**Kick-off: robot vacuum and mop**

Our customer is an appliance brand that sells through retail chains and reopens our price every year. It wants a robot that vacuums and damp-mops a flat in one run. We plan for 150,000 a year. The ex-works cost aim is 110 US dollars in the first year and 3% less each year after.

**Where it works**
- Hard floors and short rugs, with hair and grit. Dirt along walls and in corners counts.
- It must turn on the spot in a gap of 400 mm and pass under furniture with 110 mm clear, measured over its rigid parts.
- It crosses door sills of 15 mm, must not fall down stairs, and finds its way in dark rooms.
- An empty robot weighs at most 4.5 kg, because people carry it between floors.

**Performance**
- 14.4 V supply, 50 W, 1.5 hours per charge.
- At least 2,400 Pa at the fan and 0.25 m/s over the floor.
- At least 200 ml of dust and 200 ml of water. Water is spread evenly across the mop and stops when the robot stops.

**Owner's work**
- Emptying, filling and clearing hair from the brush take no tools.

**Given interfaces**
- The customer's existing dock supplies 24 V at 1 A through two contacts, 49 mm apart between centres and 72.5 mm above the floor. It sends a 38 kHz infrared beacon.
- The mop plate, its cloth and its fixing are a separate project. Ours ends at the water supply.
- The battery must ship under UN 38.3.

Processes and suppliers are open. Please come back with a layout, the drive calculations, a making list and an honest check against each figure above.

# The design

**What the brief loads onto the robot**

1. **Load cases.** I allow 3.8 kg empty plus 0.35 kg of water and dust, so 41 N. Energy is 50 W × 1.5 h = 75 Wh. The hardest moment for the drive is a 15 mm sill; for balance it is a full box.

**Shape and layout**

2. **Round body, 350 mm across, wheels within 3 mm of the centre line.** A square front would reach corners better. But to turn within 400 mm, its front corners must lie within 200 mm of the centre. A body that reaches as far ahead as to each side is then only 283 mm wide. The round body keeps its width, and a side brush of 77 mm radius sweeps about 51 mm past the rim.

3. **A lidar in a turret.** A camera would keep the robot near 80 mm high, but fails in the dark. The turret brings it to 98 mm, inside the limit. The laser looks out through a 10 mm gap between plinth and cap.

4. **One drawer at the rear for dust and water.** A separate bin would have to lift out through the top, and the free room ahead of the roller lies under the lidar. One drawer also needs one catch. Its top is at 66 mm, so the charging strips fit above it at the dock's 72.5 mm.
   - Dust: 61 cm² × 4.9 cm, less the filter, is about 250 ml.
   - Water: 58 cm² × 4.9 cm, less ramp, pump well and bosses, is about 250 ml.

**Getting over sills**

5. **70 mm tyres.** At a 15 mm edge the lever is √(35² − 20²) = 28.7 mm, so a wheel carrying 20 N needs 0.57 N m. A 50 mm wheel would need a push of 2.3 times its load there, instead of 1.4. The underside rises from 9.5 to 18 mm at about 24°. It lifts the nose, so the 28 mm caster roller meets the edge below its axle.

6. **Brushed motors and three spur stages, 54:1.** Brushless motors would last longer, but the cost aim decides against them.
   - Peak: the motor gives 12 V / 524 rad/s = 23 mN m per ampere and its driver allows 1 A, so 23 × 54 × 0.73 efficiency = 0.9 N m, against 0.57 needed.
   - Cruise: on a rug with 0.2 rolling resistance, 41 N × 0.2 × 35 mm / 2 = 0.14 N m, against 0.25 rated.
   - Last teeth: 0.9 N m / 14 mm = 64 N; over 4.2 mm face, module 0.8 and form factor 0.3 that is 64 MPa. Hence PA6-GF30 there.
   - The tyre's middle lies 2 mm beyond the nearer of two 686 bearings, which stand 6 mm apart. That bearing takes 20 × 8/6 = 27 N from weight, and 12 N of side scrub adds 12 × 35/6 = 70 N.

7. **Sprung arms that normally rest on their stops.** Each arm is 54 mm long and lets the wheel drop 25.5 mm. The spring gives about 16 N × 34/54 = 10 N at the tyre, less than the 14 N that I estimate it carries when the robot is empty. The body therefore keeps its height. The price is less grip on a dropped wheel.

**Keeping the nose down**

8. **Battery ahead, and two steel weights.** I estimate a forward moment of 72 kg mm about the axle. A full box takes 45 of it. The weights, 25 × 20 × 32 mm and 125 g each, supply 30; without them the caster would lift. With them it keeps 27 × 9.81/134 = 2 N.

**Brush and air**

9. **A floating brush deck.** A fixed roller would lose a hollow floor or dig into a rug. The deck pivots 58 mm ahead of the roller and swings 6°; from a hard floor the roller rises 3.6 mm and sinks 2.5. A silicone bellows joins it to the chassis wall against which the box seals.

10. **Roller drive, 8.7:1.** A 12,000 rpm motor turns the roller at about 1,300 rpm with 0.06 N m. Its pinion and first gear are the same as in the wheels, so each is made 450,000 times a year from one set of tools. The roller's square end tilts out of its socket once the snap-on guard is off.

11. **Bought blower, 2,700 Pa.** Air passes roller, box, pleated filter, duct and blower, and leaves behind the left wheel. The fan sits after the filter and stays clean.

**Water**

12. **A pump and three orifices.** A wick would keep wetting the floor at standstill. The 0.5 mm orifices total 0.6 mm², against 2.6 mm² of channel, so they share the pump's flow about evenly.

**Walls and stairs**

13. **Bumper and cliff sensors.** The bumper moves 4 mm and breaks a light beam after 1.8. Four infrared sensors watch the floor. The front pair looks about 156 mm ahead of the axle; braking from 0.3 m/s at 1.5 m/s² takes 30 mm. The caster may pass the edge, but the wheels and the mass centre stay behind it.

**Making, at 150,000 a year**

- Housings, guard, duct and catch: ABS, injection moulded, with 0.75° general draft. Side openings need slides.
- Box, windows and wheel hubs: PC, moulded. Box top and channel plate are ultrasonically welded, so tank and water channels need no gasket there.
- Gear cases: PBT-GF30 for the wheels, PA6-GF30 for the roller; stiff enough to hold gear centres.
- Gears: acetal for the fast first wheel and the roller's socket gear, PA6-GF30 for the others; motor pinions hobbed from brass.
- Caster body and hub, roller ends and bearing block: acetal, moulded. Roller core: ABS, moulded, then drilled for its tufts. Roller blades and exhaust sleeve: TPE, moulded.
- Tyres, caster tread, guard lip and lid seal: TPE moulded onto their carriers. Side brush: TPU over nylon bristles, soft enough to pull its snap bead off the core.
- Bellows, keypad and fill plug: pressed silicone.
- Axles and caster stem: cold headed. Charging strips and bumper spring: progressive dies. Guard wires: bent stainless. Suspension and catch springs: coiled wire. Weights: sawn bar.
- Gaskets, pads, label and inlet flap: die cut. Circuit boards: FR4.
- Bought: motors, side-brush gearmotor, blower, lidar, pump, filter, speaker, sensors, bearings, pins, screws, and a 4S2P pack of 14.4 V and 6,400 mAh with protection board.

**Cables**

- The main board lies flat at the front with sockets round its edges.
- Leads to the top shell have loops, so they plug in while it is held 90 mm above the chassis.
- The pump connects through spring pins as the box slides home.

**Assembly**

1. Build wheel modules, brush deck and box aside; grease gears before closing them.
2. Fit cliff sensors, wheel modules, caster and deck to the chassis.
3. Add bellows, side-brush motor, duct, blower, sensors, main board and lidar.
4. Hang the bumper, lower and screw the top shell, then fix the bumper strip.
5. From below: battery, weights, bottom cover with eight screws. Then slide in the box, and fit side brush, roller and guard.

The owner removes box, filter, guard, roller, caster and side brush by hand. The battery needs a screwdriver.

**Check against the brief**

- Turning gap 400 mm: met; the body sweeps 355 mm and the side brush's soft arms 382. Only bristles reach further, and they bend.
- Height 110 mm: met, 98 mm.
- Mass 4.5 kg: 3.8 kg estimated; to be tested on the first build.
- 14.4 V: met. 50 W for 1.5 h: met, until the cells have lost 18%. Eight cells of 3,200 mAh hold 14.4 × 6.4 = 92 Wh, enough for 61 W over 1.5 h when new. Cells of 2,600 mAh would hold 14.4 × 5.2 = 75 Wh, with nothing left for ageing, and the motors' ratings alone add up to 30 + 12 + 2 × 4 + 2 = 52 W, which would empty them in 1.44 h. The larger cells are dearer and slower to charge. As a ceiling, 50 W is missed on ratings: lidar and pump make it 54.5 W, and the boards come on top. The whole draw must still be measured, and a thriftier blower found if it stays above 50 W.
- 2,400 Pa at the fan: not shown for a whole charge. The rating is 2,700 Pa at 14.4 V; if speed follows the voltage, pressure falls short below 14.4 × √(2,400 / 2,700) = 13.6 V. The supplier's curve must cover working flow and a low pack, or a stronger blower is needed.
- 0.25 m/s: met, 82 rpm on 70 mm tyres gives 0.30.
- 15 mm sill: to be tested. Torque suffices, but the edge asks for a grip of 1.4 times the load, so the lugs must hook onto it. If they slip, they must be made deeper.
- Water, 200 ml: met, about 250. Dust, 200 ml: the room holds about 250, but only 61 cm² × 2.8 cm = 170 ml lies below the filter; suction beyond that is to be tested. If it fades before 200, the dust room must grow into the tank.
- Even water, stopping with the robot: to be tested. The pump's check valves open forwards, so they must hold back a full tank's 5 cm of water, 0.5 kPa; otherwise a shut-off valve has to be added.
- Stairs: to be tested. A pale floor in full sun may blind a sensor, which then reads a cliff. No sensor watches the floor behind, so the robot may only back over floor that it has just crossed.
- Dark rooms: met by the lidar.
- Hard floors, short rugs, walls and corners: pick-up of hair and grit to be tested.
- Tool-free emptying, filling and brush cleaning: met for box, tank, roller and side brush. A screw would keep the owner from the hair under the side brush, so a bead in its socket snaps 0.2 mm deep into a groove in the shaft. To let go, about 2 mm of the socket's height, with a wall of 2.3 mm at a mean radius of 4.4 mm, must stretch by 0.2 / 4.4 = 4.5%. In TPU of about 30 MPa that is a grip of 2π × 30 × 0.045 × 2 × 2.3 = 39 N; on flanks of 30° with 0.3 friction it takes a pull of about 41 N, which a hand can give. Whether the brush stays on over rugs has to be tested.
- Dock: met; strips at 72.5 mm, 49 mm apart, with a rear receiver for the beacon. Charging at 16.8 V × 1 A takes 17 W of the dock's 24 W, before losses.
- UN 38.3: to be shown by the pack supplier's report.
- 110 dollars, then 3% less each year: not costed. Brushed motors, shared gears and the single drawer serve it, but the making list must be priced before release.
- Weak spot: only 2 N on the caster with a full box, so starts, and braking while it backs, must stay gentle. The 2 N rests on the estimated 72 kg mm and must be weighed on the first build. On a sill the wheels' reaction of 2 × 0.57 = 1.1 N m beats the 27 kg mm × 9.81 = 0.26 N m that holds the nose down, so the robot tips back onto the rear edge of its box; the climb must be worked out in that pose.

design.py (build123d, millimetres) builds the pieces and their assembly, and ends with product, the parts list, where each made piece names the folder of its shop programs. Its other words: bodies: what moves as one, the first standing still; joins: how the copies of a body hold; joints: a tree, each at 0 in the pose drawn; stops: copies that meet at the end of a range; couples: gears, screws, belts and cables; springs: their two ends; cables: drawn only; order: each copy with the way it comes from, and how far; show: about six seconds of the product at work; bends: pressed aside as the other moves; limbs: a latch, tab or flap that bends as part of its piece; yearly: how many are made in a year; spec: the ratings, loads, sizes and flows of such a product; drives: what moves each axis. Part 1 of 4:

FILE: design.py
"""The pieces are laid out upright: +X is the robot's right, +Y ahead, and Z the height over the floor
that it runs on. ON_BACK turns the whole robot over onto its turret."""
from functools import cache
from math import acos, atan2, cos, degrees, dist, pi, radians, sin, sqrt, tan

from build123d import *


# Moulding
WALL = 2.0
FRAME = 3.0  # wall of the chassis and the top shell
THIN = 1.8  # wall of the gear cases and the brush deck
DRAFT = 0.75
SHUT = 3.6  # degrees of lean on an edge that the mould's halves shut along
FILLET, SMALL_FILLET, ROOT = 1.3, 0.9, 0.6  # inside corners between thick walls, between thin ones, and at ribs
RELIEF = 0.4  # of a face that a gate's vestige would touch
PLAY = 0.3  # between mouldings that move
TIGHT = 0.04  # press fit of steel in plastic
PIN_TIGHT, SNUG = 0.02, 0.09  # of thin pins, and of wide inserts
PILOT, CLEAR, BOSS = 2.3, 3.2, 6.6  # for 2.9 thread-forming screws
SMALL_PILOT, SMALL_CLEAR, SMALL_BOSS = 1.75, 2.4, 5.0  # for 2.2 thread-forming screws
DOWEL, DOWEL_HOLE, DOWEL_HEIGHT, DOWEL_POST = 2, 2.1, 1.8, 4.4  # moulded pegs that set a part in its place
RIDGE, WELD_GROOVE = (0.8, 0.6), 0.35  # an energy director stands 0.25 higher than its groove is deep, and fills it as it melts

# Body
RADIUS = 175
HEIGHT = 98  # over the turret
TOP = 79
BELLY = 9.5  # the flat underside
RIM = 18  # lower edge of the side wall
FLAT_R, RAMP_R = 147, 166  # the underside climbs from the one to the other
LEAN = 0.6  # the side wall's draft, in mm over its height
COVER_R, COVER_FRONT_R = 172.2, 166.5
COVER_IN = BELLY + 2.5
FLOOR = COVER_IN + 0.2  # underside of the chassis
STRIP = RIM + WALL + PLAY  # underside of the bumper strip
LEDGE = STRIP + WALL + PLAY  # underside of the chassis's rim
STEP_R = 156  # where the chassis steps up to its rim
CHASSIS_R, CHASSIS_TOP, GUIDE_TOP, RIB_HEIGHT = 167.5, 50, 36, 46
LID_SEAT = TOP - WALL
CEILING = LID_SEAT - FRAME  # underside of the top shell
LID_R, LID_T = 160, 2.5
SKIRT_END, BUMPER_END = -17.3, -8
COVER_SCREWS = [(70.7, 123.5), (70.4, 41), (125, -50)]
TAIL_SCREW = (119.6, -102)
WELL_D, WELL_SEAT, TAIL_SEAT = 7.6, 15, 17.5
LABEL_AT, LABEL_SIZE, LABEL_R, LABEL_T = (0, 27.5), (100, 38), 4, 0.2
CHASSIS_GATE = (0, 18)
SHELL_POSTS, SHELL_SEAT = [(45, 138), (128, 82), (143, -36), (112, -116)], 64

# Bumper and sensors
BUMP = 4  # travel
BUMPER_TOP = TOP - FRAME - PLAY
STRIP_SCREW_R, STRIP_SCREWS = 171, (10, 38, 56.5, 86)  # degrees from ahead
STRIP_BOSS_TOP = 31.5
CLIFFS, CLIFF_R, CLIFF_LENGTH = (17.4, 63.6), 158.2, 27.6
CLIFF_EARS, CLIFF_EAR_R, CLIFF_TOP = 17, 161, 33
EYE_Z, SIDE_EYE_Y, EYE_SIZE = 62, 36, (30, 12)  # windows for dock and wall sensors
EYE_POSTS, EYE_SEAT = [(0, 145), (155, 18)], 57
FLAG_X, FLAG_TIP, FLAG_Z = 85, 134.8, 62  # the flags break the beams after 1.8 of the travel
BUMPER_STOPS, BUMPER_INSIDE = (0, -29, 29, -47, 47), RADIUS - 2.3
BEAM_POST, BEAM_SEAT = (74, 133), 55  # light barriers that read the flags
BEAM_PEG, EYE_PEGS = (6.5, 0), [(-6.5, 0), (0, 6.5)]  # from each sensor's screw
REAR_EYE_Y, REAR_EYE_Z, REAR_EYE_SIZE, REAR_EYE_PEG = -165, 71.6, (20, 4.4), 7  # the robot backs onto its dock by this receiver
LEAF_Y, LEAF_T, LEAF_WIDTH, LEAF_SEAT, LEAF_POST = 163.55, 0.5, 10, 52, (7, 154)  # the leaf is preloaded by 0.6

# Gearing: module, pinion, wheel
STAGES = [(0.5, 12, 57), (0.6, 12, 47), (0.8, 12, 35)]
IDLER_TEETH, SOCKET_TEETH = 44, 22
SHIFT, BACKLASH = 0.3, 0.08  # in modules
LAYERS = [(2.1, 4.6), (4.9, 7.9), (8.2, 12.4)]  # of the three stages, over the motor's face
PIN_D, END_PLAY = 2, 0.12
PIN_FLOOR, GEAR_PIN, DRIVE_PIN = 0.85, 14, 10  # the pins stand in blind holes
GEAR_GATE, PINION_GATE = 5.2, 2.9  # radii at which the gears are gated: on a wheel's face, and on the second gear's pinion
FIRST_BOSS = (4, 3.4)  # reaches into the first gear, and bears it
MOTOR_D, MOTOR_SHAFT, MOTOR_BOSS, MOTOR_HOLES = 27.7, 2.3, 10, 8  # 365 and 385 cans: M2.5 holes 16 apart
WHEEL_MOTOR_LENGTH, ROLLER_MOTOR_LENGTH = 32.6, 38

# Wheels
TYRE_D, TYRE_WIDTH, TRACK, LUGS, LUG_DEPTH = 70, 17, 240, 20, 1.8
HUB_D = 61
PIVOT_Y, PIVOT_Z = 51, 32
ARM_DROP, ARM_SWING = 25, 28  # degrees below level when sprung out, and its whole swing
CASE_X, CASE_DEPTH, CASE_R, NOSE_R, CUP_R = 129.5, 12.7, 17.1, 12.5, 16
ARM_SHAFTS = [sum(m * (a + b) / 2 for m, a, b in STAGES[:k]) for k in range(4)]
ARM = ARM_SHAFTS[-1]
CASE_SCREWS = [(-8.8, 0), (44.3, 14.4), (44.3, -14.4)]
TRUNNION_D = 6
AXLE_D, AXLE_HEAD, AXLE_HEX = 6, 8, 5
HORN, HORN_T, HORN_X = 35, 4.5, 138.5  # the spring's lever
SPRING_D, SPRING_WIRE, SPRING_POST_Y = 6.5, 0.8, -18
WELL_X, WELL_OUT, WELL_STEP = 108.3, 146.4, 131.5  # the wheel well inside
WELL_REAR, WELL_ARM_REAR, WELL_FRONT = -40.5, -21, 69
HOUSING_ROOF, HOUSING_TOP = 56, CEILING - PLAY
HOUSING_SCREWS, HOUSING_PEGS = [(112, -47), (153, 8), (112, 75.5)], [(151.6, -8), (122, 74.2)]

# Caster
CASTER_AT, CASTER_WELL, CASTER_D, CASTER_ROOF = (0, 134), 49, 45, 35
TRAIL, CASTER_TURN = 8, 207
CASTER_ROLLER_D, CASTER_ROLLER_END, CASTER_ROLLER_LENGTH = 28, 20, 24
STEM_D, STEM_GROOVE, COLLET = 4, (3.2, 48.2, 50), (6.6, 42, 1.2)  # groove: diameter, from, to; collet: diameter, root, slits

# Side brush
BRUSH_AT, BRUSH_R, BRUSH_HUB, BRUSH_ARM, BRUSH_TURN = (109, 102), 77, 29, 40, 43
BRUSH_KNEE, ARM_DROOP, BRISTLE_DROOP = 33, 10, 32  # the arms end 2.3 over the floor; only the bristles reach it, and bend flat on it
DISH_R, DISH_TOP = 40, 17.5
GEARMOTOR_AT, GEARMOTOR_SEAT, GEARMOTOR_SCREWS = (89, 100), 28, [(100, 121), (97, 81), (75, 111)]

# Brush deck
ROLLER_X, ROLLER_Y, ROLLER_Z, ROLLER_D, ROLLER_LENGTH = -2.7, -38.5, 22, 38, 168
CORE_D, CORE_BORE, CORE_KEYS, CHEVRON, ROLLER_TURN = 20, 10.2, (3.5, 15), 5, 2
TUFTS, TUFT_PITCH, TUFT_D, TUFT_ROWS = 32, 5, 2, (50, 130, 230, 310)
GUARD_X, GUARD_FRONT, GUARD_REAR = 104, -15.2, -75.2
MOUTH_LEFT, MOUTH_RIGHT, MOUTH_FRONT, MOUTH_REAR = -91.4, 86, -20.5, -56
GUARD_SOLE = [(GUARD_REAR, 9.5), (-54, 7.5), (-39, 7.5), (GUARD_FRONT, 9.5)]
GUARD_DIMPLES, DIMPLE_Y, DIMPLE = (18, 78), -67.7, (6, 4)
WIRE_GAP, WIRE_D, WIRE_LEGS = 58, 1.2, (-18.6, -57.8)
LATCH_POCKET, LATCH_FRONT, LATCH_X, HOOK_X = (31, 48.5), -64.6, 35.5, 55
DECK_RIM, CHAMBER_R, LATCH_ROOT = 16, 19.8, 23.2
LATCH_T, LATCH_LAP, HOOK_LAP = 1.7, 1.2, 1.5
DECK_PIVOT, DECK_PIN_D = (20, 18), 5
DECK_FLOAT, DECK_RUNNING = 6, 3.5  # degrees down from its top stop; from a hard floor the roller can rise 3.6 and sink 2.5
DRIVE_X, DRIVE_DEPTH, DRIVE_ANGLES = 88, 8.3, (40, 10, 0)  # the roller's gear case
DRIVE_MOUNTS, DRIVE_SCREWS = [(-56.5, 41), (-65, 23.5)], [(-42, 34), (-15, 53), (19.7, 37.6)]
SQUARE, SQUARE_LAND, SQUARE_CROWN = 6, 1.6, 12  # the roller's drive socket; past its land the square tapers, so that the roller tilts out
BLOCK, BLOCK_X = 14, (-98, -91.6)  # the roller's bearing block
FUNNEL_REAR = -62.5
THROAT, THROAT_R = [(-21, 21.5), (21, 21.5), (30, 36.5), (-30, 36.5)], 4
HOOD = 44.1  # underside of the chassis over the roller
HOOD_TOP = HOOD + WALL
HOOD_X, HOOD_FRONT = (-98, 86), -8  # its roof

# Dust and water box
BOX_FRONT, BOX_X, BOX_EAR, BOX_FLOOR, BOX_TOP = -84.5, 99.6, 112, 12.6, 64
BOX_WALL, PARTITION, TANK_FILLET = 2.6, 3, 0.8  # the tank's narrowest part takes no larger fillet
BOX_SIDE = [(94.8, -80), (96.5, -115), (97.4, -136)]  # its lower part, between the bottom cover's rails
BOX_FLAT_R, BOX_SOLE = 150, 10.2
BAY_X, BAY_FRONT, BAY_ROOF = 101, -81.8, 66.6
DUST_ROOM = [(80, BOX_FRONT - BOX_WALL), (80, -101), (50, -131)]
FILTER_Z, FILTER_SIZE, FILTER_DEPTH, FILTER_RIM, PLEATS = 52, (144, 17), 22, 1.2, 56  # 270 cm2 of paper
FILTER_PORT, FILTER_RIBS = (-70, 70, 46.5, 59), 48
LID_TAB = (30, 6)
PLATE_SCREW, CATCH_SCREW, OUTLET_Y, OUTLET_X = (88.5, -111.5), (33, -155), -107, 70
PUMP_AT, PUMP_SCREWS, PUMP_D = (-72, -121.7), [(-80.3, -117.2), (-63.7, -126.2)], 12
PUMP_COVER = [(-59.5, -122), (-67.5, -113.6), (-83.5, -113.6), (-84, -122), (-61.5, -132.5)]
NIPPLE_AT, FILL_AT, FILL_D = (-57, -134.5), (72, -132), 14
FILL_TAB = 225  # degrees
LEAD_WAY, LEAD_GROOVE, LEAD_HOLE = [PUMP_AT, (-76, -108), (-74, -95)], (2, 1.4), 3  # the pump's leads run under the floor, and rise into the dust room
CHANNEL, ORIFICE = (2.2, 1.2), 0.5  # the orifices take most of the pressure, so each outlet gets a third of the water
CATCH_X, CATCH_FRONT, CATCH_REAR, CATCH_BAR = 27, -139.2, -155.5, 15.5
CATCH_COVER = [(44.3, -138.8), (34, -176)]
CATCH_TRAVEL, CATCH_POCKET, CATCH_HOOK, CATCH_LEDGE = 3.2, 28, (20, 4), (-161, 44)
CONTACT_AT, CONTACT_SIZE, CONTACT_FLANGE = (-62, 30), (12, 6), (14, 8)  # the pump's plug

# Inside
BATTERY_Y, BATTERY_SIZE, BATTERY_ROOF = 84.5, (134, 37.2, 37.2), 50.6
NICHE, NICHE_ROOF, PACK_PLUG, PACK_PLUG_SIZE = (-102, -68, 72, 110), 43.5, (-85, 91), (8, 10)  # the pack unplugs here, with 13 for a finger on each side
WEIGHT_AT, WEIGHT_SIZE = (45, 117.5), (25, 20, 32)  # steel beside the caster keeps it on the floor when the box is full
BOARD_SEAT, BOARD_POSTS, BOARD_OUTLINE = 57, [(66, 63), (46, 122)], [(72, 57), (72, 107), (50, 131)]
BLOWER_AT, BLOWER_R, BLOWER_SEAT, BLOWER_POSTS, BLOWER_EAR = (-62, -28), 37, 55.8, [(-76, 12), (-43, 9), (-92, -73)], 62
DUCT_X, DUCT_ROOF, DUCT_TOP, DUCT_SCREWS, INLET_D = 74, 54.4, 63.5, [(79, -73), (-62, -4.5)], 24
LIDAR_AT, LIDAR_SEAT, LIDAR_POSTS, LIDAR_MOTOR = (0, 10), 60, [(28, 40), (-28, 40), (-10, -32), (50, -44)], (32, -28)
HEAD_D, BELT_Z, BELT_D, PULLEY_D, GROOVE_D = 62, 67, 2, 10, 58
TURRET_D, PLINTH, TURRET_BRIM, PILLAR_R = 80, 81, 91, 36.5
KEY_AT, KEY_D, KEY_SCREW, KEY_SEAT, KEYPAD_T = (11, 112), 14, (27, 112), 70.6, 1.4
KEY_SWITCH, KEY_GAP = 5, 0.2  # the height of a 6 x 6 x 5 tact switch, which clicks after 0.25, and the air over it
SPEAKER_AT, SPEAKER_D, SPEAKER_SEAT = (121, -74), 26, 29
VENT_Y, VENT_Z = (-54, -78), (53, 57.5, 62, 66.5, 71)
NOZZLE_X, NOZZLE_Y, BLOWER_TOP = -102, (-64.8, -47), 72
SLEEVE_END, SLEEVE_FLARE, SLEEVE_WALL = -150, 11, 1.3
CHARGE_ANGLE, CHARGE_R, CHARGE_Z, CHARGE_SIZE, CHARGE_T = 8, 174.8, 72.5, (20, 5), 0.4
CHARGE_LEG, CHARGE_TAB = 4.2, 2.7
RADIO_AT, ANTENNA_AT = (-36, 104), (-80, 100)
ENCODER_PLUG, KEY_PLUG, CLIFF_PLUG = (0, 8), (22, 18), (0, 1.4)  # on their boards
PLUGS = {  # the sockets round the main board: the middle of each mouth, and the way it faces
    "left wheel": (-53, 57, 270), "blower": (-38.8, 57, 270), "pump": (-28.5, 57, 270), "rear dock": (-18, 57, 270), "lidar": (1, 57, 270), "speaker": (16, 57, 270),
    "charge": (27, 57, 270), "roller": (39, 57, 270), "right wheel": (53, 57, 270), "wall sensor": (72, 73, 0), "right side cliff": (72, 84, 0), "side brush": (66.5, 113, 42.5),
    "right bumper": (60, 120, 42.5), "right front cliff": (33, 131, 90), "keys": (9, 131, 90), "dock": (-7, 131, 90), "left front cliff": (-33, 131, 90),
    "left bumper": (-60, 120, 137.5), "left side cliff": (-72, 95, 180), "battery": (-72, 76, 180),
}

ON_BACK = Location((0, 0, HEIGHT), (0, 180, 0))
SIDE, REAR = Plane.YZ, Plane.XZ  # sketch planes; an offset on REAR is a distance behind the centre
CUT, KEEP = Mode.SUBTRACT, Mode.INTERSECT
OUTSIDE, INSIDE = 1, -1
UP = (Align.CENTER, Align.CENTER, Align.MIN)


# ---------------------------------------------------------------- sketches and features


def polar(r, angle, at=(0, 0)):
    return (at[0] + r * cos(radians(angle)), at[1] + r * sin(radians(angle)))


def ahead(r, angle):
    """The point at radius r, so many degrees to the right of straight ahead."""
    return polar(r, 90 - angle)


def both(*points):
    """The points and their mirror images on the left."""
    return [(side * x, y) for x, y in points for side in (1, -1)]


def each_side(angles):
    return [side * angle for angle in angles for side in (1, -1)]


def outline(points, r=0):
    with BuildSketch() as sketch:
        Polygon(*points, align=None)
        if r:
            fillet(sketch.vertices(), r)
    return sketch.sketch


def rounded(sketch, r):
    with BuildSketch() as soft:
        add(sketch)
        fillet(soft.vertices(), r)
    return soft.sketch


def symmetric(points, r=0):
    """A closed outline from its right half."""
    return outline([*points, *[(-x, y) for x, y in reversed(points)]], r)


def rect(x0, x1, y0, y1, r=0):
    return outline([(x0, y0), (x1, y0), (x1, y1), (x0, y1)], r)


def pad(at, size, r=0):
    return rect(at[0] - size[0] / 2, at[0] + size[0] / 2, at[1] - size[1] / 2, at[1] + size[1] / 2, r)


def seat(at, size, r=0):
    """The opening into which an insert of that size is pressed."""
    return pad(at, (size[0] - SNUG, size[1] - SNUG), r)


def discs(d, *centres):
    with BuildSketch() as sketch:
        with Locations(*(centres or [(0, 0)])):
            Circle(d / 2)
    return sketch.sketch


def hexagon(across_flats):
    with BuildSketch() as sketch:
        RegularPolygon(across_flats / 2, 6, major_radius=False)
    return sketch.sketch


def link(a, ra, b, rb):
    """Two circles and the tangents between them."""
    way, spread = degrees(atan2(b[1] - a[1], b[0] - a[0])), degrees(acos((ra - rb) / dist(a, b)))
    with BuildSketch() as sketch:
        with BuildLine():
            ThreePointArc(polar(ra, way + spread, a), polar(ra, way + 180, a), polar(ra, way - spread, a))
            Line(polar(ra, way - spread, a), polar(rb, way - spread, b))
            ThreePointArc(polar(rb, way - spread, b), polar(rb, way, b), polar(rb, way + spread, b))
            Line(polar(rb, way + spread, b), polar(ra, way + spread, a))
        make_face()
    return sketch.sketch


def trace(points, width):
    """A band of even width along a line of straight runs."""
    return merged(link(a, width / 2, b, width / 2) for a, b in zip(points, points[1:]))


def merged(sketches):
    first, *rest = sketches
    return first + rest if rest else first


def paired(sketch):
    """The sketch and its mirror image on the left."""
    with BuildSketch() as pair:
        add(sketch)
        mirror(about=Plane.YZ)
    return pair.sketch


def round_rim(sketch, angles):
    """Copies of a sketch that is drawn straight ahead, turned to the right by each angle."""
    return merged(Rot(0, 0, -angle) * sketch for angle in angles)


def straight(sketch, start, end, on=Plane.XY, mode=Mode.ADD):
    extrude(on.offset(start) * sketch, abs(end - start), dir=on.z_dir * (1 if end > start else -1), mode=mode)


def drafted(sketch, start, end, angle=DRAFT, on=Plane.XY, mode=Mode.ADD, r=0):
    """Extrudes a sketch from start, where it has its size, to end; it narrows on the way by the draft. r rounds all edges but those at start."""
    root = Plane(on.offset(start).origin, z_dir=on.z_dir * (1 if end > start else -1))
    prisms = [extrude(on.offset(start) * face, abs(end - start), dir=root.z_dir, mode=Mode.PRIVATE).solid() for face in sketch.faces()]
    prisms = [prism.draft([f for f in prism.faces() if abs(f.normal_at().dot(root.z_dir)) < 0.5], root, angle) for prism in prisms]
    if r:
        prisms = [prism.fillet(r, [edge for edge in corners(prism, OUTSIDE) if abs(root.to_local_coords(edge @ 0.5).Z) > 0.01]) for prism in prisms]
    add(prisms, mode=mode)


def corners(part, sense=INSIDE, longer=0):
    """The edges at which faces meet in an inside or an outside corner."""
    sides = {}
    for face in part.faces():
        for edge in face.edges():
            sides.setdefault(edge, []).append((face.normal_at(edge @ 0.5), edge % 0.5))
    return ShapeList(edge for edge, ((normal, along), *other) in sides.items() if other and edge.length > longer and sense * normal.cross(other[0][0]).dot(along) > 0.5)


def between(edges, low, high):
    """Those edges whose middle lies between two heights."""
    return edges.filter_by(lambda edge: low < (edge @ 0.5).Z < high)


def turned(section, at=(0, 0), mode=Mode.ADD):
    """Revolves a section, or a list of (radius, height), about the upright through at."""
    sketch = outline(section) if isinstance(section, list) else section
    revolve(Pos(*at) * (Plane.XZ * sketch), Axis((*at, 0), (0, 0, 1)), mode=mode)


def holes(d, centres, start, end, on=Plane.XY):
    straight(discs(d, *centres), start, end, on, CUT)


def pilots(d, centres, mouth, end, on=Plane.XY):
    """Cored holes for thread-forming screws."""
    drafted(discs(d, *centres), mouth, end, 0.55, on, CUT)


def pegs(centres, level):
    """Locating pegs that stand on a level, each with its lead-in."""
    for at in centres:
        top = level + DOWEL_HEIGHT
        turned([(0, level), (DOWEL / 2, level), (DOWEL / 2, top - 0.4), (DOWEL / 2 - 0.3, top), (0, top)], at)


def weld_line(inside):
    """The band of an ultrasonic weld round a wet room; inside(grow) gives that room in plan."""
    return inside(1 + RIDGE[0]) - inside(1)


def ridge(inside, level, way, welded):
    """An energy director as it is moulded, or as it lies melted in its groove."""
    if welded:
        straight(weld_line(inside), level, level + way * WELD_GROOVE)
    else:
        drafted(weld_line(inside), level, level + way * RIDGE[1], 30)


def gate_track(r, shaft, face, way):
    """A ring-shaped relief in which the vestige of a gear's gate runs round."""
    straight(discs(2 * r + 2, shaft) - discs(2 * r - 2, shaft), face, face + way * RELIEF, mode=CUT)


def end_bevels(y, foot, top, angle, inside):
    """Slim bevels on the ends of the round wall: the mould parts along their edges, which lean across the wall."""
    heel = (sqrt(RADIUS ** 2 - y ** 2), y)
    way = -1 if angle < 0 else 1
    bevel = outline([polar(2, angle, heel), polar(-6, angle, heel), (heel[0], y - way * 5)][::-way])
    drafted(paired(bevel) - discs(2 * inside), foot, top, -0.6, mode=CUT)


def beside(at, step):
    return (at[0] + step[0], at[1] + step[1])


def bearing_seat(d, at, mouth, shoulder):
    """A press fit next to the shoulder, and a tapered lead-in from there to the mouth."""
    grip = shoulder + (2.8 if mouth > shoulder else -2.8)
    turned([(0, shoulder), (d / 2 - TIGHT, shoulder), (d / 2 - TIGHT, grip), (d / 2 + 0.15, mouth), (0, mouth)], at, CUT)


def saddle(centre, d, reach, flare=SHUT):
    """A half-round seat with flared sides, which opens upward (reach > 0) or downward."""
    return link(centre, d / 2, (centre[0], centre[1] + reach), d / 2 + abs(reach) * sin(radians(flare)))


def teeth(module, count, shift):
    """An involute spur gear of 20 degrees, with a tooth on +x."""
    pressure, pitch = radians(20), module * count / 2
    base, tip, root = pitch * cos(pressure), pitch + module * (1 + shift), pitch - module * (1.25 - shift)
    foot = max(base, root)

    def flank(r, side):
        roll = acos(min(base / r, 1))
        return side * degrees((pi / 2 + 2 * shift * tan(pressure) - BACKLASH) / count + tan(pressure) - pressure - tan(roll) + roll)

    edges = []
    for k in range(count):
        at = 360 * k / count
        for side in (-1, 1):
            edges.append(Edge.make_three_point_arc(*(polar(r, at + flank(r, side)) for r in (foot, (foot + tip) / 2, tip))))
            if foot > root:
                edges.append(Edge.make_line(*(polar(r, at + flank(foot, side)) for r in (root, foot))))
        edges.append(Edge.make_line(polar(tip, at + flank(tip, -1)), polar(tip, at + flank(tip, 1))))
        edges.append(Edge.make_line(polar(root, at + flank(foot, 1)), polar(root, at + 360 / count + flank(foot, -1))))
    with BuildSketch() as sketch:
        make_face(edges)
    return sketch.sketch


def meshed(toward, turn, driver, follower):
    """The turn at which a gear meshes with a driver that is turned by turn and has it in the direction toward."""
    return toward + 180 + 180 / follower - (turn - toward) * driver / follower


# ---------------------------------------------------------------- body


def make_bottom_cover():
    tail_pocket = paired(rect(TAIL_SCREW[0] - 4, TAIL_SCREW[0] + 4, TAIL_SCREW[1] - 6, TAIL_SCREW[1] + 10, 1.5))
    *bay_edge, (mouth, tail) = [(x + 1, min(y, BOX_FRONT + 0.5)) for x, y in BOX_SIDE]  # clear of the box, which the chassis guides
    with BuildPart() as cover:
        turned([(0, BELLY), (FLAT_R, BELLY), (RAMP_R, RIM), (COVER_R, RIM), (COVER_R, RIM + WALL), (0, RIM + WALL)])
        with BuildPart(mode=CUT):  # the inside, less what stands in it
            turned([(0, COVER_IN), (FLAT_R - 0.4, COVER_IN), (RAMP_R - 0.4, RIM + WALL), (0, RIM + WALL)])
            turned([(0, COVER_IN), (DISH_R + 0.4, COVER_IN), (17.4, DISH_TOP + WALL), (0, DISH_TOP + WALL)], BRUSH_AT, CUT)
            drafted(discs(WELL_D + 2 * WALL, *both(*COVER_SCREWS)), BELLY, WELL_SEAT + WALL, mode=CUT)
            drafted(paired(pad((TAIL_SCREW[0], TAIL_SCREW[1] + 2), (12, 20), 3)), BELLY, TAIL_SEAT + WALL, mode=CUT)
            drafted(paired(rect(94, BOX_X + 0.4, -128, BOX_FRONT - 2)), BELLY, RIM + 3, mode=CUT)  # rails for the box
            drafted(paired(rect(90, 104, BOX_FRONT - 2.1, BOX_FRONT)), COVER_IN, RIM + WALL, -2 * SHUT)  # their front ends slope
            drafted(paired(rect(105.8, 108, DECK_PIVOT[0] - 2, DECK_PIVOT[0] + 2)), BELLY, DECK_PIVOT[1] - DECK_PIN_D / 2 - 0.2, mode=CUT)  # close the deck's bearings
        drafted(discs(BOSS, *both(TAIL_SCREW)), TAIL_SEAT + 1, LEDGE)
        turned([(0, BELLY - 1), (DISH_R + 3, BELLY - 1), (17, DISH_TOP), (0, DISH_TOP)], BRUSH_AT, CUT)  # dish round the side brush
        with BuildPart():  # collar round the caster, and the skids beside the box
            turned([(0, BELLY + 0.3), (CASTER_WELL / 2 + 1.5, BELLY + 0.3), (CASTER_WELL / 2 + 3.2, RIM), (0, RIM)], CASTER_AT)
            drafted(paired(outline([(95, -104), (107, -101), (113, -124), (97, -136)])), RIM + 1, BELLY, 8)
            straight(outline([(-101, BELLY - 1), (-101, BELLY), (-134, RIM), (-140, RIM + 1), (-140, BELLY - 1)]), -130, 130, SIDE, CUT)
            turned([(0, BELLY), (FLAT_R - 2, BELLY), (FLAT_R - 2, BELLY + 0.2), (RAMP_R, RIM + 0.9), (RAMP_R, TOP), (0, TOP)], mode=CUT)
        with BuildSketch(mode=Mode.PRIVATE) as openings:
            add(outline([(-180, SKIRT_END - 2.5), (-COVER_FRONT_R + 1, SKIRT_END + 4.3), (COVER_FRONT_R - 1, SKIRT_END + 4.3), (180, SKIRT_END - 2.5), (180, 180), (-180, 180)]))
            Circle(COVER_FRONT_R, mode=CUT)  # the front half stays clear of the bumper strip
            add(discs(36, BRUSH_AT), mode=CUT)
            add(round_rim(rect(-14.1, 14.1, CLIFF_R - PLAY, RADIUS, 1), each_side(CLIFFS)))
            add(paired(outline([(108.7, 41), (108.7, -41), (130.8, -41), (130.8, -20), (147.5, -20), (147.5, 53), (127, 53), (127, 41)], 1.5)))  # wheels
            add(symmetric([(GUARD_X + 0.5, GUARD_FRONT + 1), (GUARD_X + 0.5, GUARD_REAR - 0.4), (86.7, GUARD_REAR - 0.4), (86.7, -78.3)]))  # brush guard
            add(symmetric([*bay_edge, (mouth - 0.1, tail + 2), (mouth + 1.4, tail), (106.3, tail - 0.3), (106.3, -180)]))
            add(discs(CASTER_WELL, CASTER_AT) + discs(BRUSH_HUB + 2, BRUSH_AT))
            add(rect(-5.5, 5.5, COVER_FRONT_R - 0.9, RADIUS))  # slit ahead of the caster
        drafted(openings.sketch, BELLY - 1, RIM + 3, mode=CUT)
        drafted(discs(WELL_D, *both(*COVER_SCREWS)), BELLY, WELL_SEAT, mode=CUT)
        drafted(tail_pocket, BELLY - 1, TAIL_SEAT, mode=CUT)
        holes(CLEAR, both(*COVER_SCREWS, TAIL_SCREW), BELLY, LEDGE)
        straight(round_rim(rect(-5, 5, 164.3, 170), each_side(STRIP_SCREWS[:3])), RIM + 1.1, RIM + WALL, mode=CUT)  # the strip's screws pass over these
        straight(pad(LABEL_AT, (LABEL_SIZE[0] + 1, LABEL_SIZE[1] + 1), LABEL_R + 0.5), BELLY, BELLY + PLAY, mode=CUT)
        holes(12, [CHASSIS_GATE], COVER_IN - RELIEF, COVER_IN)  # under the chassis's gate
    return cover.part


def make_label():
    with BuildPart() as label:
        with BuildSketch():
            RectangleRounded(*LABEL_SIZE, LABEL_R)
        extrude(amount=LABEL_T)
    return label.part


def wheel_well(grow=0):
    """The right wheel well in plan, grown by a wall."""
    return outline([(WELL_X - grow, WELL_REAR - grow), (WELL_STEP + grow, WELL_REAR - grow), (WELL_STEP + grow, WELL_ARM_REAR - grow),
                    (WELL_OUT + grow, WELL_ARM_REAR - grow), (WELL_OUT + grow, WELL_FRONT + grow), (WELL_X - grow, WELL_FRONT + grow)])


def housing_ears(width):
    rear, outer, front = HOUSING_SCREWS
    return trace([rear, (rear[0], WELL_REAR)], width) + trace([outer, (WELL_OUT, outer[1])], width) + trace([front, (front[0], WELL_FRONT)], width)


def housing_lugs(width):
    outer, front = HOUSING_PEGS
    return trace([outer, (WELL_OUT, outer[1])], width) + trace([front, (front[0], WELL_FRONT)], width)


def throat_outline(grow=0):
    with BuildSketch() as sketch:
        add(outline(THROAT, THROAT_R))
        if grow:
            offset(amount=grow)
    return sketch.sketch


def bulkhead_ports():
    """Openings for the throat, the filter and the pump's plug, in the wall ahead of the box."""
    with BuildPart() as ports:
        straight(throat_outline(THROAT_FOLD) + rect(*FILTER_PORT, 2) + seat(CONTACT_AT, CONTACT_SIZE, 1), 78, 86, REAR)
    return ports.part


def make_chassis(sides=True):
    floor_top, ledge_top = FLOOR + FRAME, LEDGE + FRAME
    centre = (0, -BUMP)  # the rim keeps the bumper's travel free
    battery = (BATTERY_SIZE[0] + 6, BATTERY_SIZE[1] + 2)
    tail_pad = (TAIL_SCREW[0], TAIL_SCREW[1] + 2)
    cliff_ears = [polar(u, -a, ahead(CLIFF_EAR_R, a)) for a in each_side(CLIFFS) for u in (-CLIFF_EARS, CLIFF_EARS)]
    posts = [(board_posts := both(BOARD_POSTS[1]), BOARD_SEAT), (LIDAR_POSTS, LIDAR_SEAT), (BLOWER_POSTS, BLOWER_EAR), (DUCT_SCREWS[1:], HOOD_TOP),
             (EYE_POSTS, EYE_SEAT), (both(BEAM_POST), BEAM_SEAT), (both(LEAF_POST), LEAF_SEAT)]
    sensors = [*((at, beside(at, step), EYE_SEAT) for at, step in zip(EYE_POSTS, EYE_PEGS)), *((at, peg, BEAM_SEAT) for at, peg in zip(both(BEAM_POST), both(beside(BEAM_POST, BEAM_PEG))))]
    weight_room, weight_roof = (WEIGHT_SIZE[0] + 1.4, WEIGHT_SIZE[1] + 1.4), FLOOR + WEIGHT_SIZE[2] + SMALL_FILLET
    (groove, groove_low, groove_high), (collet, collet_root, slit) = STEM_GROOVE, COLLET
    with BuildPart() as chassis:
        # floor and rim
        drafted(discs(2 * CHASSIS_R + 0.3, centre), FLOOR, CEILING - 1)
        with BuildPart(mode=CUT):
            with BuildPart() as dish:
                turned([(0, floor_top), (145.5, floor_top), (STEP_R - 2.4, 18.1), (STEP_R - 2.2, ledge_top), (STEP_R - 2.2, TOP), (0, TOP)])
                fillet(between(corners(dish.part, OUTSIDE), floor_top + 1, LEDGE), FILLET)
            with BuildPart() as bowl:
                drafted(discs(2 * (CHASSIS_R - FRAME), centre), ledge_top, TOP, -DRAFT)
                fillet(bowl.edges().sort_by(Axis.Z)[0], FILLET)
            drafted(rect(-180, 180, 4, 180) + rect(-180, 180, -180, -24), CHASSIS_TOP, TOP, -DRAFT)  # the rim stays high behind the bumper's ends
            drafted(rect(-68, 68, 140, 180), GUIDE_TOP, TOP, -DRAFT)  # for the bumper's spring
            drafted(round_rim(rect(-20.5, 20.5, 150, 180), each_side(CLIFFS)), ledge_top, TOP, -DRAFT)
        drafted(paired(rect(165.5, 172.2, BUMPER_END + 2.4, BUMPER_END + 5.4)), LEDGE, GUIDE_TOP)  # guides and stops the bumper
        drafted(round_rim(rect(-1.25, 1.25, 160, 180), BUMPER_STOPS) & (discs(2 * BUMPER_INSIDE, centre) - discs(2 * (CHASSIS_R - 1), centre)), LEDGE, GUIDE_TOP - 1)  # take the bumper's knocks
        with BuildPart():  # dome over the side brush's dish
            turned([(0, FLOOR), (DISH_R + 8.3, FLOOR), (15.5, ledge_top), (0, ledge_top)], BRUSH_AT)
            straight(discs(2 * (CHASSIS_R - 1), centre), FLOOR, TOP, mode=KEEP)
        with BuildPart() as houses:  # for box, roller, battery and weights, and the ribs between them
            straight(discs(2 * RADIUS), FLOOR, floor_top)
            drafted(symmetric([(BOX_X, BAY_FRONT + 2.8), (BAY_X + FRAME, BAY_FRONT + 1.2), (BAY_X + FRAME, -180)]) & discs(2 * CHASSIS_R - 0.4, centre), FLOOR, BAY_ROOF + FRAME)
            straight(outline([(BAY_FRONT, FLOOR), (HOOD_FRONT + (HOOD_TOP - FLOOR) * tan(radians(SHUT)), FLOOR), (HOOD_FRONT, HOOD_TOP), (BAY_FRONT, HOOD_TOP)]), *HOOD_X, SIDE)
            drafted(pad((0, BATTERY_Y), (battery[0] + 2 * FRAME, battery[1] + 2 * FRAME), 5), FLOOR, BATTERY_ROOF + FRAME)
            drafted(rect(NICHE[0] - FRAME, NICHE[1] + FRAME, NICHE[2] - FRAME, NICHE[3] + FRAME, 4), FLOOR, NICHE_ROOF + FRAME)
            drafted(paired(pad(beside(WEIGHT_AT, (0, -2)), (weight_room[0] + 5, weight_room[1] + 9), 3)), FLOOR, weight_roof + 2.5)
            fillet([edge for edge in corners(houses.part) if (edge @ 0.5).Y > -40 or ((edge @ 0.5).Y < BAY_FRONT + 2 and (edge @ 0.5).Z < STRIP)], FILLET)
            middle = [rect(x - 1, x + 1, -9, BATTERY_Y - 21) for x in (-43, -14, 14, 38)] + [rect(-92, 38, y - 1, y + 1) for y in (9, 27)] + [rect(-43, 38, 46, 48)] + [rect(-77, -75, -9, 27)]
            drafted(merged(middle) + rect(-126, -104, 81, 83) + rect(-123, -104, 100, 102) + rect(-98, -96, 111, 131), FLOOR, RIB_HEIGHT, 0.6)
            fillet([edge for edge in between(corners(houses.part), 0, RIB_HEIGHT - 1) if (edge @ 0.5).Y > -40], ROOT)
        with BuildPart() as wells:  # for caster, wheels and speaker
            straight(discs(2 * RADIUS), FLOOR, floor_top)
            drafted(discs(CASTER_WELL + 5.4, CASTER_AT), FLOOR, CASTER_ROOF + FRAME)
            drafted(paired(wheel_well(2.8) - rect(138, 160, 56, 80)), FLOOR, PIVOT_Z)
            drafted(discs(SPEAKER_D + 1, SPEAKER_AT) - discs(SPEAKER_D - 3.4, SPEAKER_AT), FLOOR, SPEAKER_SEAT)
            fillet(corners(wells.part), FILLET)
        with BuildPart() as flanks:  # ribs behind the wheels
            straight(discs(2 * RADIUS), FLOOR, floor_top)
            drafted(paired(rect(127.5, 152, -51, -49) + rect(137, 139, -96.3, -50) + rect(138, 151.7, -72, -70)), FLOOR, RIB_HEIGHT, 0.6)
            fillet(corners(flanks.part), ROOT)
        drafted(paired(rect(44, 46, 122, 138)), FLOOR, RIB_HEIGHT, 0.6)
        drafted(rect(71, 107, 69, 71), FLOOR, PIVOT_Z - 1, 0.6)
        drafted(discs(9, CASTER_AT), CASTER_ROOF, collet_root)
        drafted(discs(collet, CASTER_AT) - pad(CASTER_AT, (slit, 9)) - pad(CASTER_AT, (9, slit)), collet_root, groove_high)  # four fingers snap into the stem's groove
        drafted(rect(-10, 10, BATTERY_Y + 20, BATTERY_Y + 26), FLOOR, CASTER_ROOF + FRAME)  # ties the caster's house to the battery's
        drafted(paired(housing_ears(BOSS + 0.4) + housing_lugs(DOWEL_POST)), FLOOR, PIVOT_Z)
        pegs(both(*HOUSING_PEGS), PIVOT_Z)
        pegs(both((REAR_EYE_PEG, REAR_EYE_Y)), BAY_ROOF + FRAME)
        drafted(paired(pad(tail_pad, (18, 26), 5)), FLOOR, ledge_top)
        # posts and bosses
        drafted(paired(trace([SHELL_POSTS[-1], polar(3.4, -45, SHELL_POSTS[-1])], 10)), FLOOR, CHASSIS_TOP)  # ties the last posts to the rim
        drafted(discs(11.6, *both(*SHELL_POSTS)), FLOOR, SHELL_SEAT)
        for centres, top in posts:
            drafted(discs(8.4, *centres), FLOOR, top)
        for at, peg, top in sensors:  # a peg beside each sensor's screw sets its aim
            drafted(trace([at, peg], DOWEL_POST), FLOOR, top)
            pegs([peg], top)
        drafted(discs(BOSS + 0.4, *both(BOARD_POSTS[0])), FLOOR, BOARD_SEAT)
        drafted(discs(16.6, *both(*COVER_SCREWS)), FLOOR, WELL_SEAT + WALL + FRAME)
        drafted(discs(BOSS + 0.4, *both(*COVER_SCREWS, TAIL_SCREW)), FLOOR, PIVOT_Z)
        drafted(discs(BOSS + 0.4, *GEARMOTOR_SCREWS), FLOOR, GEARMOTOR_SEAT)
        drafted(discs(SMALL_BOSS + 0.2, *cliff_ears), LEDGE - 1, CLIFF_TOP - 1.6)
        # the underside, and the rooms that open to it
        turned([(146, FLOOR), (STEP_R, 16.4), (STEP_R + 0.2, LEDGE), (180, LEDGE), (180, BELLY), (146, BELLY)], mode=CUT)
        turned([(0, FLOOR - 1), (DISH_R + 4, FLOOR - 1), (15, LEDGE), (0, LEDGE)], BRUSH_AT, CUT)
        with BuildPart(mode=CUT):  # the box's bay, less the parallel lands that guide the box
            drafted(rect(-BAY_X, BAY_X, -190, BAY_FRONT), FLOOR, BAY_ROOF, r=FILLET)
            guide = outline([(BOX_X + PLAY, BAY_FRONT + 1), (BOX_X + PLAY, -131), (BAY_X + 0.5, -135), (BAY_X + 0.5, BAY_FRONT + 1)])
            drafted(paired(guide), BAY_ROOF + 1, BOX_TOP - 8, mode=CUT)
        with BuildPart(mode=CUT):  # the bay's mouth leans back
            drafted(rect(-BAY_X - FRAME - 0.5, BAY_X + FRAME + 0.5, -190, -120), LEDGE, TOP, -DRAFT)
            drafted(discs(2 * CHASSIS_R - 0.4, centre), LEDGE, TOP, SHUT, mode=CUT)
        drafted(paired(pad(WEIGHT_AT, weight_room)), FLOOR, weight_roof, mode=CUT, r=SMALL_FILLET)
        drafted(paired(pad(WEIGHT_AT, (WEIGHT_SIZE[0] - 4, 2))), weight_roof, FLOOR + WEIGHT_SIZE[2])  # each weight lies on a rib
        with BuildPart(mode=CUT) as hood:
            drafted(outline([(-105.2, -80), (105.2, -80), (105.2, 27), (46, 27), (46, -10.4), (-95, -10.4), (-95, 27), (-105.2, 27)]), FLOOR, HOOD)
            fillet([edge for edge in hood.edges().group_by(Axis.Z)[-1] if edge.length > 120], WALL / 2)
        with BuildPart(mode=CUT):
            drafted(pad((0, BATTERY_Y), battery, 2.5), FLOOR, BATTERY_ROOF, r=FILLET)
            drafted(paired(pad((BATTERY_SIZE[0] / 2 + 3.7, BATTERY_Y - 15), (6, 2))), FLOOR, BATTERY_ROOF, -DRAFT, mode=CUT)  # a rib at each end holds the pack
        drafted(discs(CASTER_WELL + 0.4, CASTER_AT), FLOOR, CASTER_ROOF, mode=CUT, r=FILLET)
        drafted(paired(pad(tail_pad, (13, 21), 3)), FLOOR, LEDGE, mode=CUT)
        drafted(discs(WELL_D + 2 * WALL + 0.6, *both(*COVER_SCREWS)), FLOOR, WELL_SEAT + WALL, mode=CUT)
        drafted(discs(WELL_D, *both(*SHELL_POSTS)), FLOOR, SHELL_SEAT - FRAME, mode=CUT)
        for centres, top in posts:
            drafted(discs(4.6, *centres), FLOOR, top - 10, mode=CUT)
            pilots(SMALL_PILOT if centres is board_posts else PILOT, centres, top, top - 11)
        drafted(discs(BOSS, DUCT_SCREWS[0]), HOOD + 1, HOOD - 6)
        # wheel wells with their bearings, and the bar that scrapes each tyre
        with BuildPart(mode=CUT):
            drafted(paired(wheel_well() - rect(100, 140, -38.8, -37.3)), FLOOR, TOP, -DRAFT)
            drafted(paired(rect(WELL_STEP + 0.5, 160, 54.6, 80)), FLOOR, 19, 2 * SHUT, mode=CUT)  # the corner ahead of the arm steps back, with leaning walls
            drafted(paired(rect(WELL_STEP + 0.5, 170, 65, 90)), FLOOR, TOP, 2 * SHUT, mode=CUT)
        drafted(paired(rect(WELL_X + 0.1, WELL_STEP - 0.1, -39.5, -36)), FLOOR + 4, TOP, -DRAFT, mode=CUT)
        for side in (1, -1):
            straight(saddle((PIVOT_Y, PIVOT_Z), 2 * CUP_R - PLAY, 20), side * 103, side * 110, SIDE, CUT)
            straight(saddle((PIVOT_Y, PIVOT_Z), TRUNNION_D + PLAY, 8), side * 145, side * 151, SIDE, CUT)
            straight(saddle(DECK_PIVOT, DECK_PIN_D + PLAY, -9, 15), side * 103, side * 110, SIDE, CUT)
        # openings and screw holes
        to_wells = paired(round_rim(rect(8, 14.3, CLIFF_R - 3, CLIFF_R), CLIFFS[1:]))
        drafted(round_rim(rect(-14.3, 14.3, CLIFF_R - 0.4, 180), each_side(CLIFFS)) + to_wells, LEDGE - 1, CLIFF_TOP, -DRAFT, mode=CUT)
        straight(pad((0, CATCH_FRONT - 1.7), (CATCH_HOOK[0] + 2, CATCH_HOOK[1] + 1.4)), BAY_ROOF - 1, TOP, mode=CUT)
        straight(discs(16, BRUSH_AT), LEDGE - 1, GEARMOTOR_SEAT, mode=CUT)
        drafted(rect(*NICHE, 2), FLOOR, NICHE_ROOF, mode=CUT, r=FILLET)
        straight(pad(PACK_PLUG, (PACK_PLUG_SIZE[0] + 0.2, PACK_PLUG_SIZE[1] + 0.2)), NICHE_ROOF, NICHE_ROOF + FRAME, mode=CUT)
        bore, bead = STEM_D / 2 + 0.05, groove / 2 + 0.05
        turned([(0, CASTER_ROOF), (bore + 0.5, CASTER_ROOF), (bore, CASTER_ROOF + 0.5), (bore, groove_low), (bead, groove_low + 0.8), (bead, groove_high - 0.4), (bore, groove_high), (0, groove_high)], CASTER_AT, CUT)
        with BuildPart(mode=CUT):  # tapered flutes under the slits, where the mould's halves shut
            drafted(discs(2 * bore, CASTER_AT), groove_low, CASTER_ROOF, -SHUT)
            drafted(pad(CASTER_AT, (slit + 0.8, 9)) + pad(CASTER_AT, (9, slit + 0.8)), CASTER_ROOF, groove_low, mode=KEEP)
        drafted(pad((0, BAY_FRONT), (LID_TAB[0] + 3, 10)), DUCT_TOP + 0.1, TOP, -SHUT, mode=CUT)  # for the dust lid's tab
        holes(CLEAR, both(*SHELL_POSTS), SHELL_SEAT - 4, SHELL_SEAT)
        pilots(PILOT, both(*COVER_SCREWS), WELL_SEAT + WALL, PIVOT_Z)
        pilots(SMALL_PILOT, both(BOARD_POSTS[0]), BOARD_SEAT, BOARD_SEAT - 7)
        pilots(PILOT, both(TAIL_SCREW), LEDGE, PIVOT_Z)
        pilots(PILOT, both(*HOUSING_SCREWS), PIVOT_Z, PIVOT_Z - 9)
        pilots(PILOT, GEARMOTOR_SCREWS, GEARMOTOR_SEAT, GEARMOTOR_SEAT - 9)
        pilots(PILOT, DUCT_SCREWS[:1], HOOD_TOP, HOOD - 7)
        pilots(SMALL_PILOT, cliff_ears, CLIFF_TOP - 1.6, LEDGE - 1)
        if sides:
            add(bulkhead_ports(), mode=CUT)
    return chassis.part


PILLARS = [polar(PILLAR_R, a, LIDAR_AT) for a in (45, 135, 225, 315)]


def vents(side):
    """Slots for the blower's air and the speaker's sound, behind each wheel."""
    with BuildPart() as slots:
        drafted(merged(pad((y, z), (20, 2.4), 1) for y in VENT_Y for z in VENT_Z), side * 172, side * 138, 0.6, SIDE)
    return slots.part


def charge_ports():
    """A slot for each leg of the charging contacts, where the wall between them bears the dock's push, and the rear window's seat."""
    legs = [polar(u, CHARGE_ANGLE, polar(CHARGE_R - CHARGE_LEG / 2, 270 + CHARGE_ANGLE))[0] for u in (-CHARGE_SIZE[0] / 2 + 0.35, CHARGE_SIZE[0] / 2 - 0.35)]
    with BuildPart() as ports:
        straight(merged(pad(at, (1.4, CHARGE_SIZE[1] + 0.3)) for at in both(*[(x, CHARGE_Z) for x in legs])) + seat((0, REAR_EYE_Z), REAR_EYE_SIZE, 1), 165, 180, REAR)
    return ports.part


def box_mouth():
    """The skirt's opening, through which the box slides in."""
    with BuildPart() as mouth:
        drafted(rect(-BOX_EAR - 1.3, BOX_EAR + 1.3, RIM - 3, BAY_ROOF + 0.3), 180, 125, 0.6, REAR)
        turned([(0, RIM - 4), (RADIUS - 3.5, RIM - 4), (RADIUS - 3.5, RIM), (RADIUS - 4.7, TOP), (0, TOP)], mode=CUT)
    return mouth.part


def make_top_shell(sides=True):
    under = TOP - FRAME
    with BuildPart() as shell:
        with BuildSketch(mode=Mode.PRIVATE) as section:
            with BuildLine():
                Polyline((RADIUS - 3.1, TOP), (LID_R + 0.2, TOP), (LID_R + 0.2, LID_SEAT), (0, LID_SEAT), (0, CEILING), (LID_R + FRAME - 0.2, CEILING), (LID_R + FRAME, under),
                         (RADIUS - 4.2, under), (RADIUS - FRAME - LEAN - 0.1, under - 0.5), (RADIUS - 2.5, RIM), (RADIUS, RIM), (RADIUS - LEAN - 0.1, under + 0.1))
                RadiusArc((RADIUS - LEAN - 0.1, under + 0.1), (RADIUS - 3.1, TOP), -3.2)
            make_face()
        turned(section.sketch)
        drafted(rect(-180, 180, SKIRT_END, 180) - discs(2 * (RADIUS - 4.8)), RIM, TOP + 1, mode=CUT)  # the bumper takes the front half
        end_bevels(SKIRT_END, RIM, TOP + 1, -22, RADIUS - 3.2)
        drafted(discs(TURRET_D + 1, LIDAR_AT), CEILING + 1, PLINTH)
        drafted(discs(TURRET_D - 2.4, LIDAR_AT), CEILING, PLINTH - WALL, mode=CUT)
        straight(discs(HEAD_D + 3, LIDAR_AT) + discs(44, BLOWER_AT), CEILING, PLINTH, mode=CUT)
        drafted(discs(BOSS + 0.4, *both(*SHELL_POSTS)), LID_SEAT - 0.5, SHELL_SEAT)
        drafted(discs(SMALL_BOSS, *both(KEY_SCREW)), CEILING + 1, KEY_SEAT)
        drafted(discs(KEY_D + 7.4, *both(KEY_AT)) - discs(KEY_D + 4.4, *both(KEY_AT)), CEILING, KEY_SEAT + KEYPAD_T)  # collars that hold the keypad down
        drafted(paired(rect(58, 60, 30, 135) + rect(24, 100, -88, -86) + rect(24, 100, -121, -119)), CEILING + 1, CEILING - 3.5)  # ribs
        drafted(discs(KEY_D + 0.8, *both(KEY_AT)), TOP, KEY_SEAT, mode=CUT)
        pilots(PILOT, both(*SHELL_POSTS), SHELL_SEAT, CEILING + 1)
        pilots(SMALL_PILOT, both(KEY_SCREW), KEY_SEAT, TOP)
        holes(SMALL_CLEAR, PILLARS, CEILING, PLINTH)
        holes(8, both((TRACK / 2, 0)), CEILING, CEILING + RELIEF)  # over the wheel housings' gates
        if sides:
            add([vents(1), vents(-1), charge_ports(), box_mouth()], mode=CUT)
    return shell.part


def make_rear_window():
    with BuildPart() as window:
        straight(pad((0, REAR_EYE_Z), REAR_EYE_SIZE, 1), RADIUS - 3.8, RADIUS, REAR)
        turned([(0, RIM), (RADIUS, RIM), (RADIUS - LEAN - 0.1, TOP - FRAME), (0, TOP - FRAME)], mode=KEEP)
    return window.part


def make_top_lid():
    """The gloss panel that hides the shell's sink marks and the blower's opening."""
    with BuildPart() as lid:
        with BuildSketch():
            Circle(LID_R)
            add(discs(TURRET_D + 1.4, LIDAR_AT) + discs(KEY_D + 0.8, *both(KEY_AT)), mode=CUT)
        extrude(amount=LID_T)
        chamfer(lid.faces().sort_by(Axis.Z)[-1].outer_wire().edges(), 0.5)
    return lid.part

def make_turret_cap():
    pillars = [(x - LIDAR_AT[0], y - LIDAR_AT[1]) for x, y in PILLARS]
    with BuildPart() as cap:
        drafted(discs(TURRET_D + 1), TURRET_BRIM, HEIGHT, 2)
        fillet(cap.edges().sort_by(Axis.Z)[-1], 2)
        drafted(discs(TURRET_D + 1 - 2 * WALL), TURRET_BRIM, HEIGHT - WALL, 2, mode=CUT, r=WALL / 2)
        drafted(discs(SMALL_BOSS + 0.4, *pillars), HEIGHT - 1, PLINTH)
        pilots(SMALL_PILOT, pillars, PLINTH, PLINTH + 9)
    return cap.part


def make_keypad():
    r, top, plunger = KEY_D / 2, LID_SEAT + LID_T + 0.8 - KEY_SEAT, KEY_SWITCH + KEY_GAP
    with BuildPart() as keypad:
        straight(pad((0, 0), (46, 23), 4), 0, KEYPAD_T)
        for at in both((KEY_AT[0], 0)):  # each key stands on a thin conical web, with its plunger over a switch
            turned([(0, 0), (r + 2, 0), (r + 2, KEYPAD_T), (r, 3), (r - 0.1, top), (0, top)], at)
            turned([(0, 0), (r + 1.6, 0), (r + 1.5, 1.1), (r - 0.1, 2.4), (r - 1.5, 2.4), (r - 1.6, 6.5), (2.2, 6.5), (2, plunger), (0, plunger)], at, CUT)
        fillet(keypad.edges().group_by(Axis.Z)[-1], 0.8)
    return keypad.part


CHARGE_BLANK_LEG = CHARGE_LEG + CHARGE_TAB - CHARGE_T * (4 - 0.75 * pi)


def make_charging_contact(bent=True):
    """Its legs go through the shell straight, and their tabs are then bent over."""
    width, height = CHARGE_SIZE
    leg = [(width / 2, 0), (width / 2, CHARGE_LEG), (width / 2 - CHARGE_TAB, CHARGE_LEG)] if bent else [(width / 2, 0), (width / 2, CHARGE_BLANK_LEG)]
    with BuildPart() as contact:
        with BuildSketch(REAR):
            with BuildLine():
                FilletPolyline(*[(-x, z) for x, z in reversed(leg)], *leg, radius=2 * CHARGE_T)
                offset(amount=CHARGE_T, side=Side.LEFT)
            make_face()
        extrude(amount=height / 2, both=True)
    return contact.part


# ---------------------------------------------------------------- bumper and sensors


def bumper_wall(outer, inner):
    """A section of the bumper's leaning wall, between two depths under its face."""
    return [(RADIUS - outer, STRIP + WALL), (RADIUS - outer - LEAN, BUMPER_TOP), (RADIUS - inner - LEAN, BUMPER_TOP), (RADIUS - inner, STRIP + WALL)]


EYES = {"front": (0, REAR, -1), "side": (SIDE_EYE_Y, SIDE, 1)}  # place along the wall, sketch plane, and the way out


def eye_port(which):
    along, on, out = EYES[which]
    with BuildPart() as port:
        drafted(pad((along, EYE_Z), (EYE_SIZE[0] + 0.2, EYE_SIZE[1] + 0.2), 3), out * 178, out * 162, 0.6, on)
    return port.part


STRIP_POINTS = [ahead(STRIP_SCREW_R, a) for a in each_side(STRIP_SCREWS)]


def make_bumper(sides=True):
    foot, lip, last = STRIP + WALL, BUMPER_TOP - WALL, each_side(STRIP_SCREWS[-1:])
    with BuildPart() as bumper:
        turned([(RADIUS, foot), (RADIUS - LEAN, BUMPER_TOP - 0.5), (RADIUS - LEAN - 0.5, BUMPER_TOP), (RADIUS - 6.9, BUMPER_TOP), (RADIUS - 7.2, lip), (BUMPER_INSIDE - LEAN, lip), (BUMPER_INSIDE, foot)])
        drafted(paired(rect(168.2, 173.4, BUMPER_END - 3, BUMPER_END + 2.75)), lip + 1, foot, 0.6)  # hooks behind the chassis's stops
        drafted(rect(-180, 180, BUMPER_END + 0.4, 180), foot, BUMPER_TOP + 1, -0.6, mode=KEEP)
        end_bevels(BUMPER_END + 0.4, foot, BUMPER_TOP + 1, 18, RADIUS - 5)
        drafted(paired(rect(FLAG_X - 1, FLAG_X + 1, FLAG_TIP, 151)), lip, FLAG_Z)  # flags
        webs = round_rim(rect(-SMALL_BOSS / 2, SMALL_BOSS / 2, STRIP_SCREW_R, RADIUS - 1.5), last)
        drafted(discs(SMALL_BOSS, *STRIP_POINTS) + webs, foot, STRIP_BOSS_TOP if sides else lip + 1, -0.6)
        with BuildPart(mode=CUT):  # the lip is open over the last bosses
            drafted(round_rim(rect(-3.6, 3.6, 160, RADIUS), last), STRIP_BOSS_TOP, TOP, -SHUT)
            drafted(discs(2 * (RADIUS - 2.15)), STRIP_BOSS_TOP, TOP, -0.55, mode=KEEP)
        pilots(SMALL_PILOT, STRIP_POINTS, foot, STRIP_BOSS_TOP - 1.5)
        if sides:
            add([eye_port(which) for which in EYES], mode=CUT)
    return bumper.part


def make_bumper_strip():
    with BuildPart() as strip:
        turned([(162, STRIP), (172.4, STRIP), (172.5, STRIP + 0.5), (RADIUS - 0.5, STRIP + 0.5), (RADIUS, STRIP + 1), (RADIUS, STRIP + WALL), (162, STRIP + WALL)])
        straight(outline([(180, 180), (180, BUMPER_END - 1.6), (160, BUMPER_END + 4.8), (-160, BUMPER_END + 4.8), (-180, BUMPER_END - 1.6), (-180, 180)]), STRIP, LEDGE, mode=KEEP)
        notch = symmetric([(18, 160), (18, 166.5), (15.5, 169.3)])
        straight(round_rim(notch, each_side(CLIFFS)) + discs(40.6, *both(BRUSH_AT)), STRIP, LEDGE, mode=CUT)
        holes(4.6, STRIP_POINTS, STRIP, STRIP + 0.9)
        holes(SMALL_CLEAR, STRIP_POINTS, STRIP, LEDGE)
    return strip.part


def sensor_window(which):
    along, on, out = EYES[which]
    with BuildPart() as window:
        for depths, grow in (((0, 2.3), -0.2), ((2.3, 3.5), 4)):  # the pane, and its flange behind the wall
            with BuildPart():
                turned(bumper_wall(*depths))
                drafted(pad((along, EYE_Z), (EYE_SIZE[0] + grow, EYE_SIZE[1] + grow), 3), out * 160, out * 178, 0.6, on, KEEP)
    return window.part


def make_front_window():
    return sensor_window("front")


def make_side_window():
    return sensor_window("side")


LEAF_REACH, LEAF_TIP, LEAF_TIP_BEND, LEAF_BEND_R, LEAF_TAB = 55, 5, 35, 2, (22, 13)


def make_bumper_spring():
    """A leaf across x with its face on y = 0; its tab lies on z = 0, and its tips bend back."""
    top = -LEAF_BEND_R - 1
    tip = polar(LEAF_TIP, -LEAF_TIP_BEND, (LEAF_REACH, 0))
    with BuildPart() as spring:
        with BuildSketch(Plane.XY.offset(top)):
            with BuildLine():
                FilletPolyline((-tip[0], tip[1]), (-LEAF_REACH, 0), (LEAF_REACH, 0), tip, radius=LEAF_BEND_R)
                offset(amount=LEAF_T, side=Side.LEFT)
            make_face()
        extrude(amount=-LEAF_WIDTH)
        with BuildSketch(SIDE):
            with BuildLine():
                FilletPolyline((0, top), (0, 0), (-LEAF_TAB[1], 0), radius=LEAF_BEND_R)
                offset(amount=LEAF_T, side=Side.RIGHT)
            make_face()
        extrude(amount=LEAF_TAB[0] / 2, both=True)
        holes(CLEAR, both((LEAF_POST[0], LEAF_POST[1] - LEAF_Y)), -1, 1)
    return spring.part


def make_cliff_window():
    half, ear = CLIFF_LENGTH / 2, CLIFF_TOP - 1.6
    with BuildPart() as window:
        drafted(rect(-half - 0.2, half + 0.2, CLIFF_R, CLIFF_R + 9.8, 1.5), CLIFF_TOP, LEDGE)
        drafted(rect(-half, half, CLIFF_R + 0.2, CLIFF_R + 6.8, 1.2), LEDGE, RIM - 1.5)
        straight(link((-CLIFF_EARS, CLIFF_EAR_R), 2.6, (CLIFF_EARS, CLIFF_EAR_R), 2.6), ear, CLIFF_TOP)
        drafted(paired(rect(0.7, half - 1.3, CLIFF_R + 1.4, CLIFF_R + 8.4)), CLIFF_TOP, LEDGE + 1.4, mode=CUT, r=ROOT)  # the rib between the rooms carries the baffle
        drafted(paired(rect(0.9, half - 1.5, CLIFF_R + 1.6, CLIFF_R + 5.5)), LEDGE + 1.4 + ROOT, RIM - 0.2, mode=CUT, r=ROOT)
        holes(SMALL_CLEAR, both((CLIFF_EARS, CLIFF_EAR_R)), ear, CLIFF_TOP)
    return window.part


BAFFLE_T, BAFFLE = 3, [(0, 0), (4, 0), (4, 6.2), (7, 6.2), (7, 15.5), (0, 15.5)]


def make_cliff_baffle():
    with BuildPart() as baffle:
        straight(outline(BAFFLE), 0, BAFFLE_T)
    return baffle.part
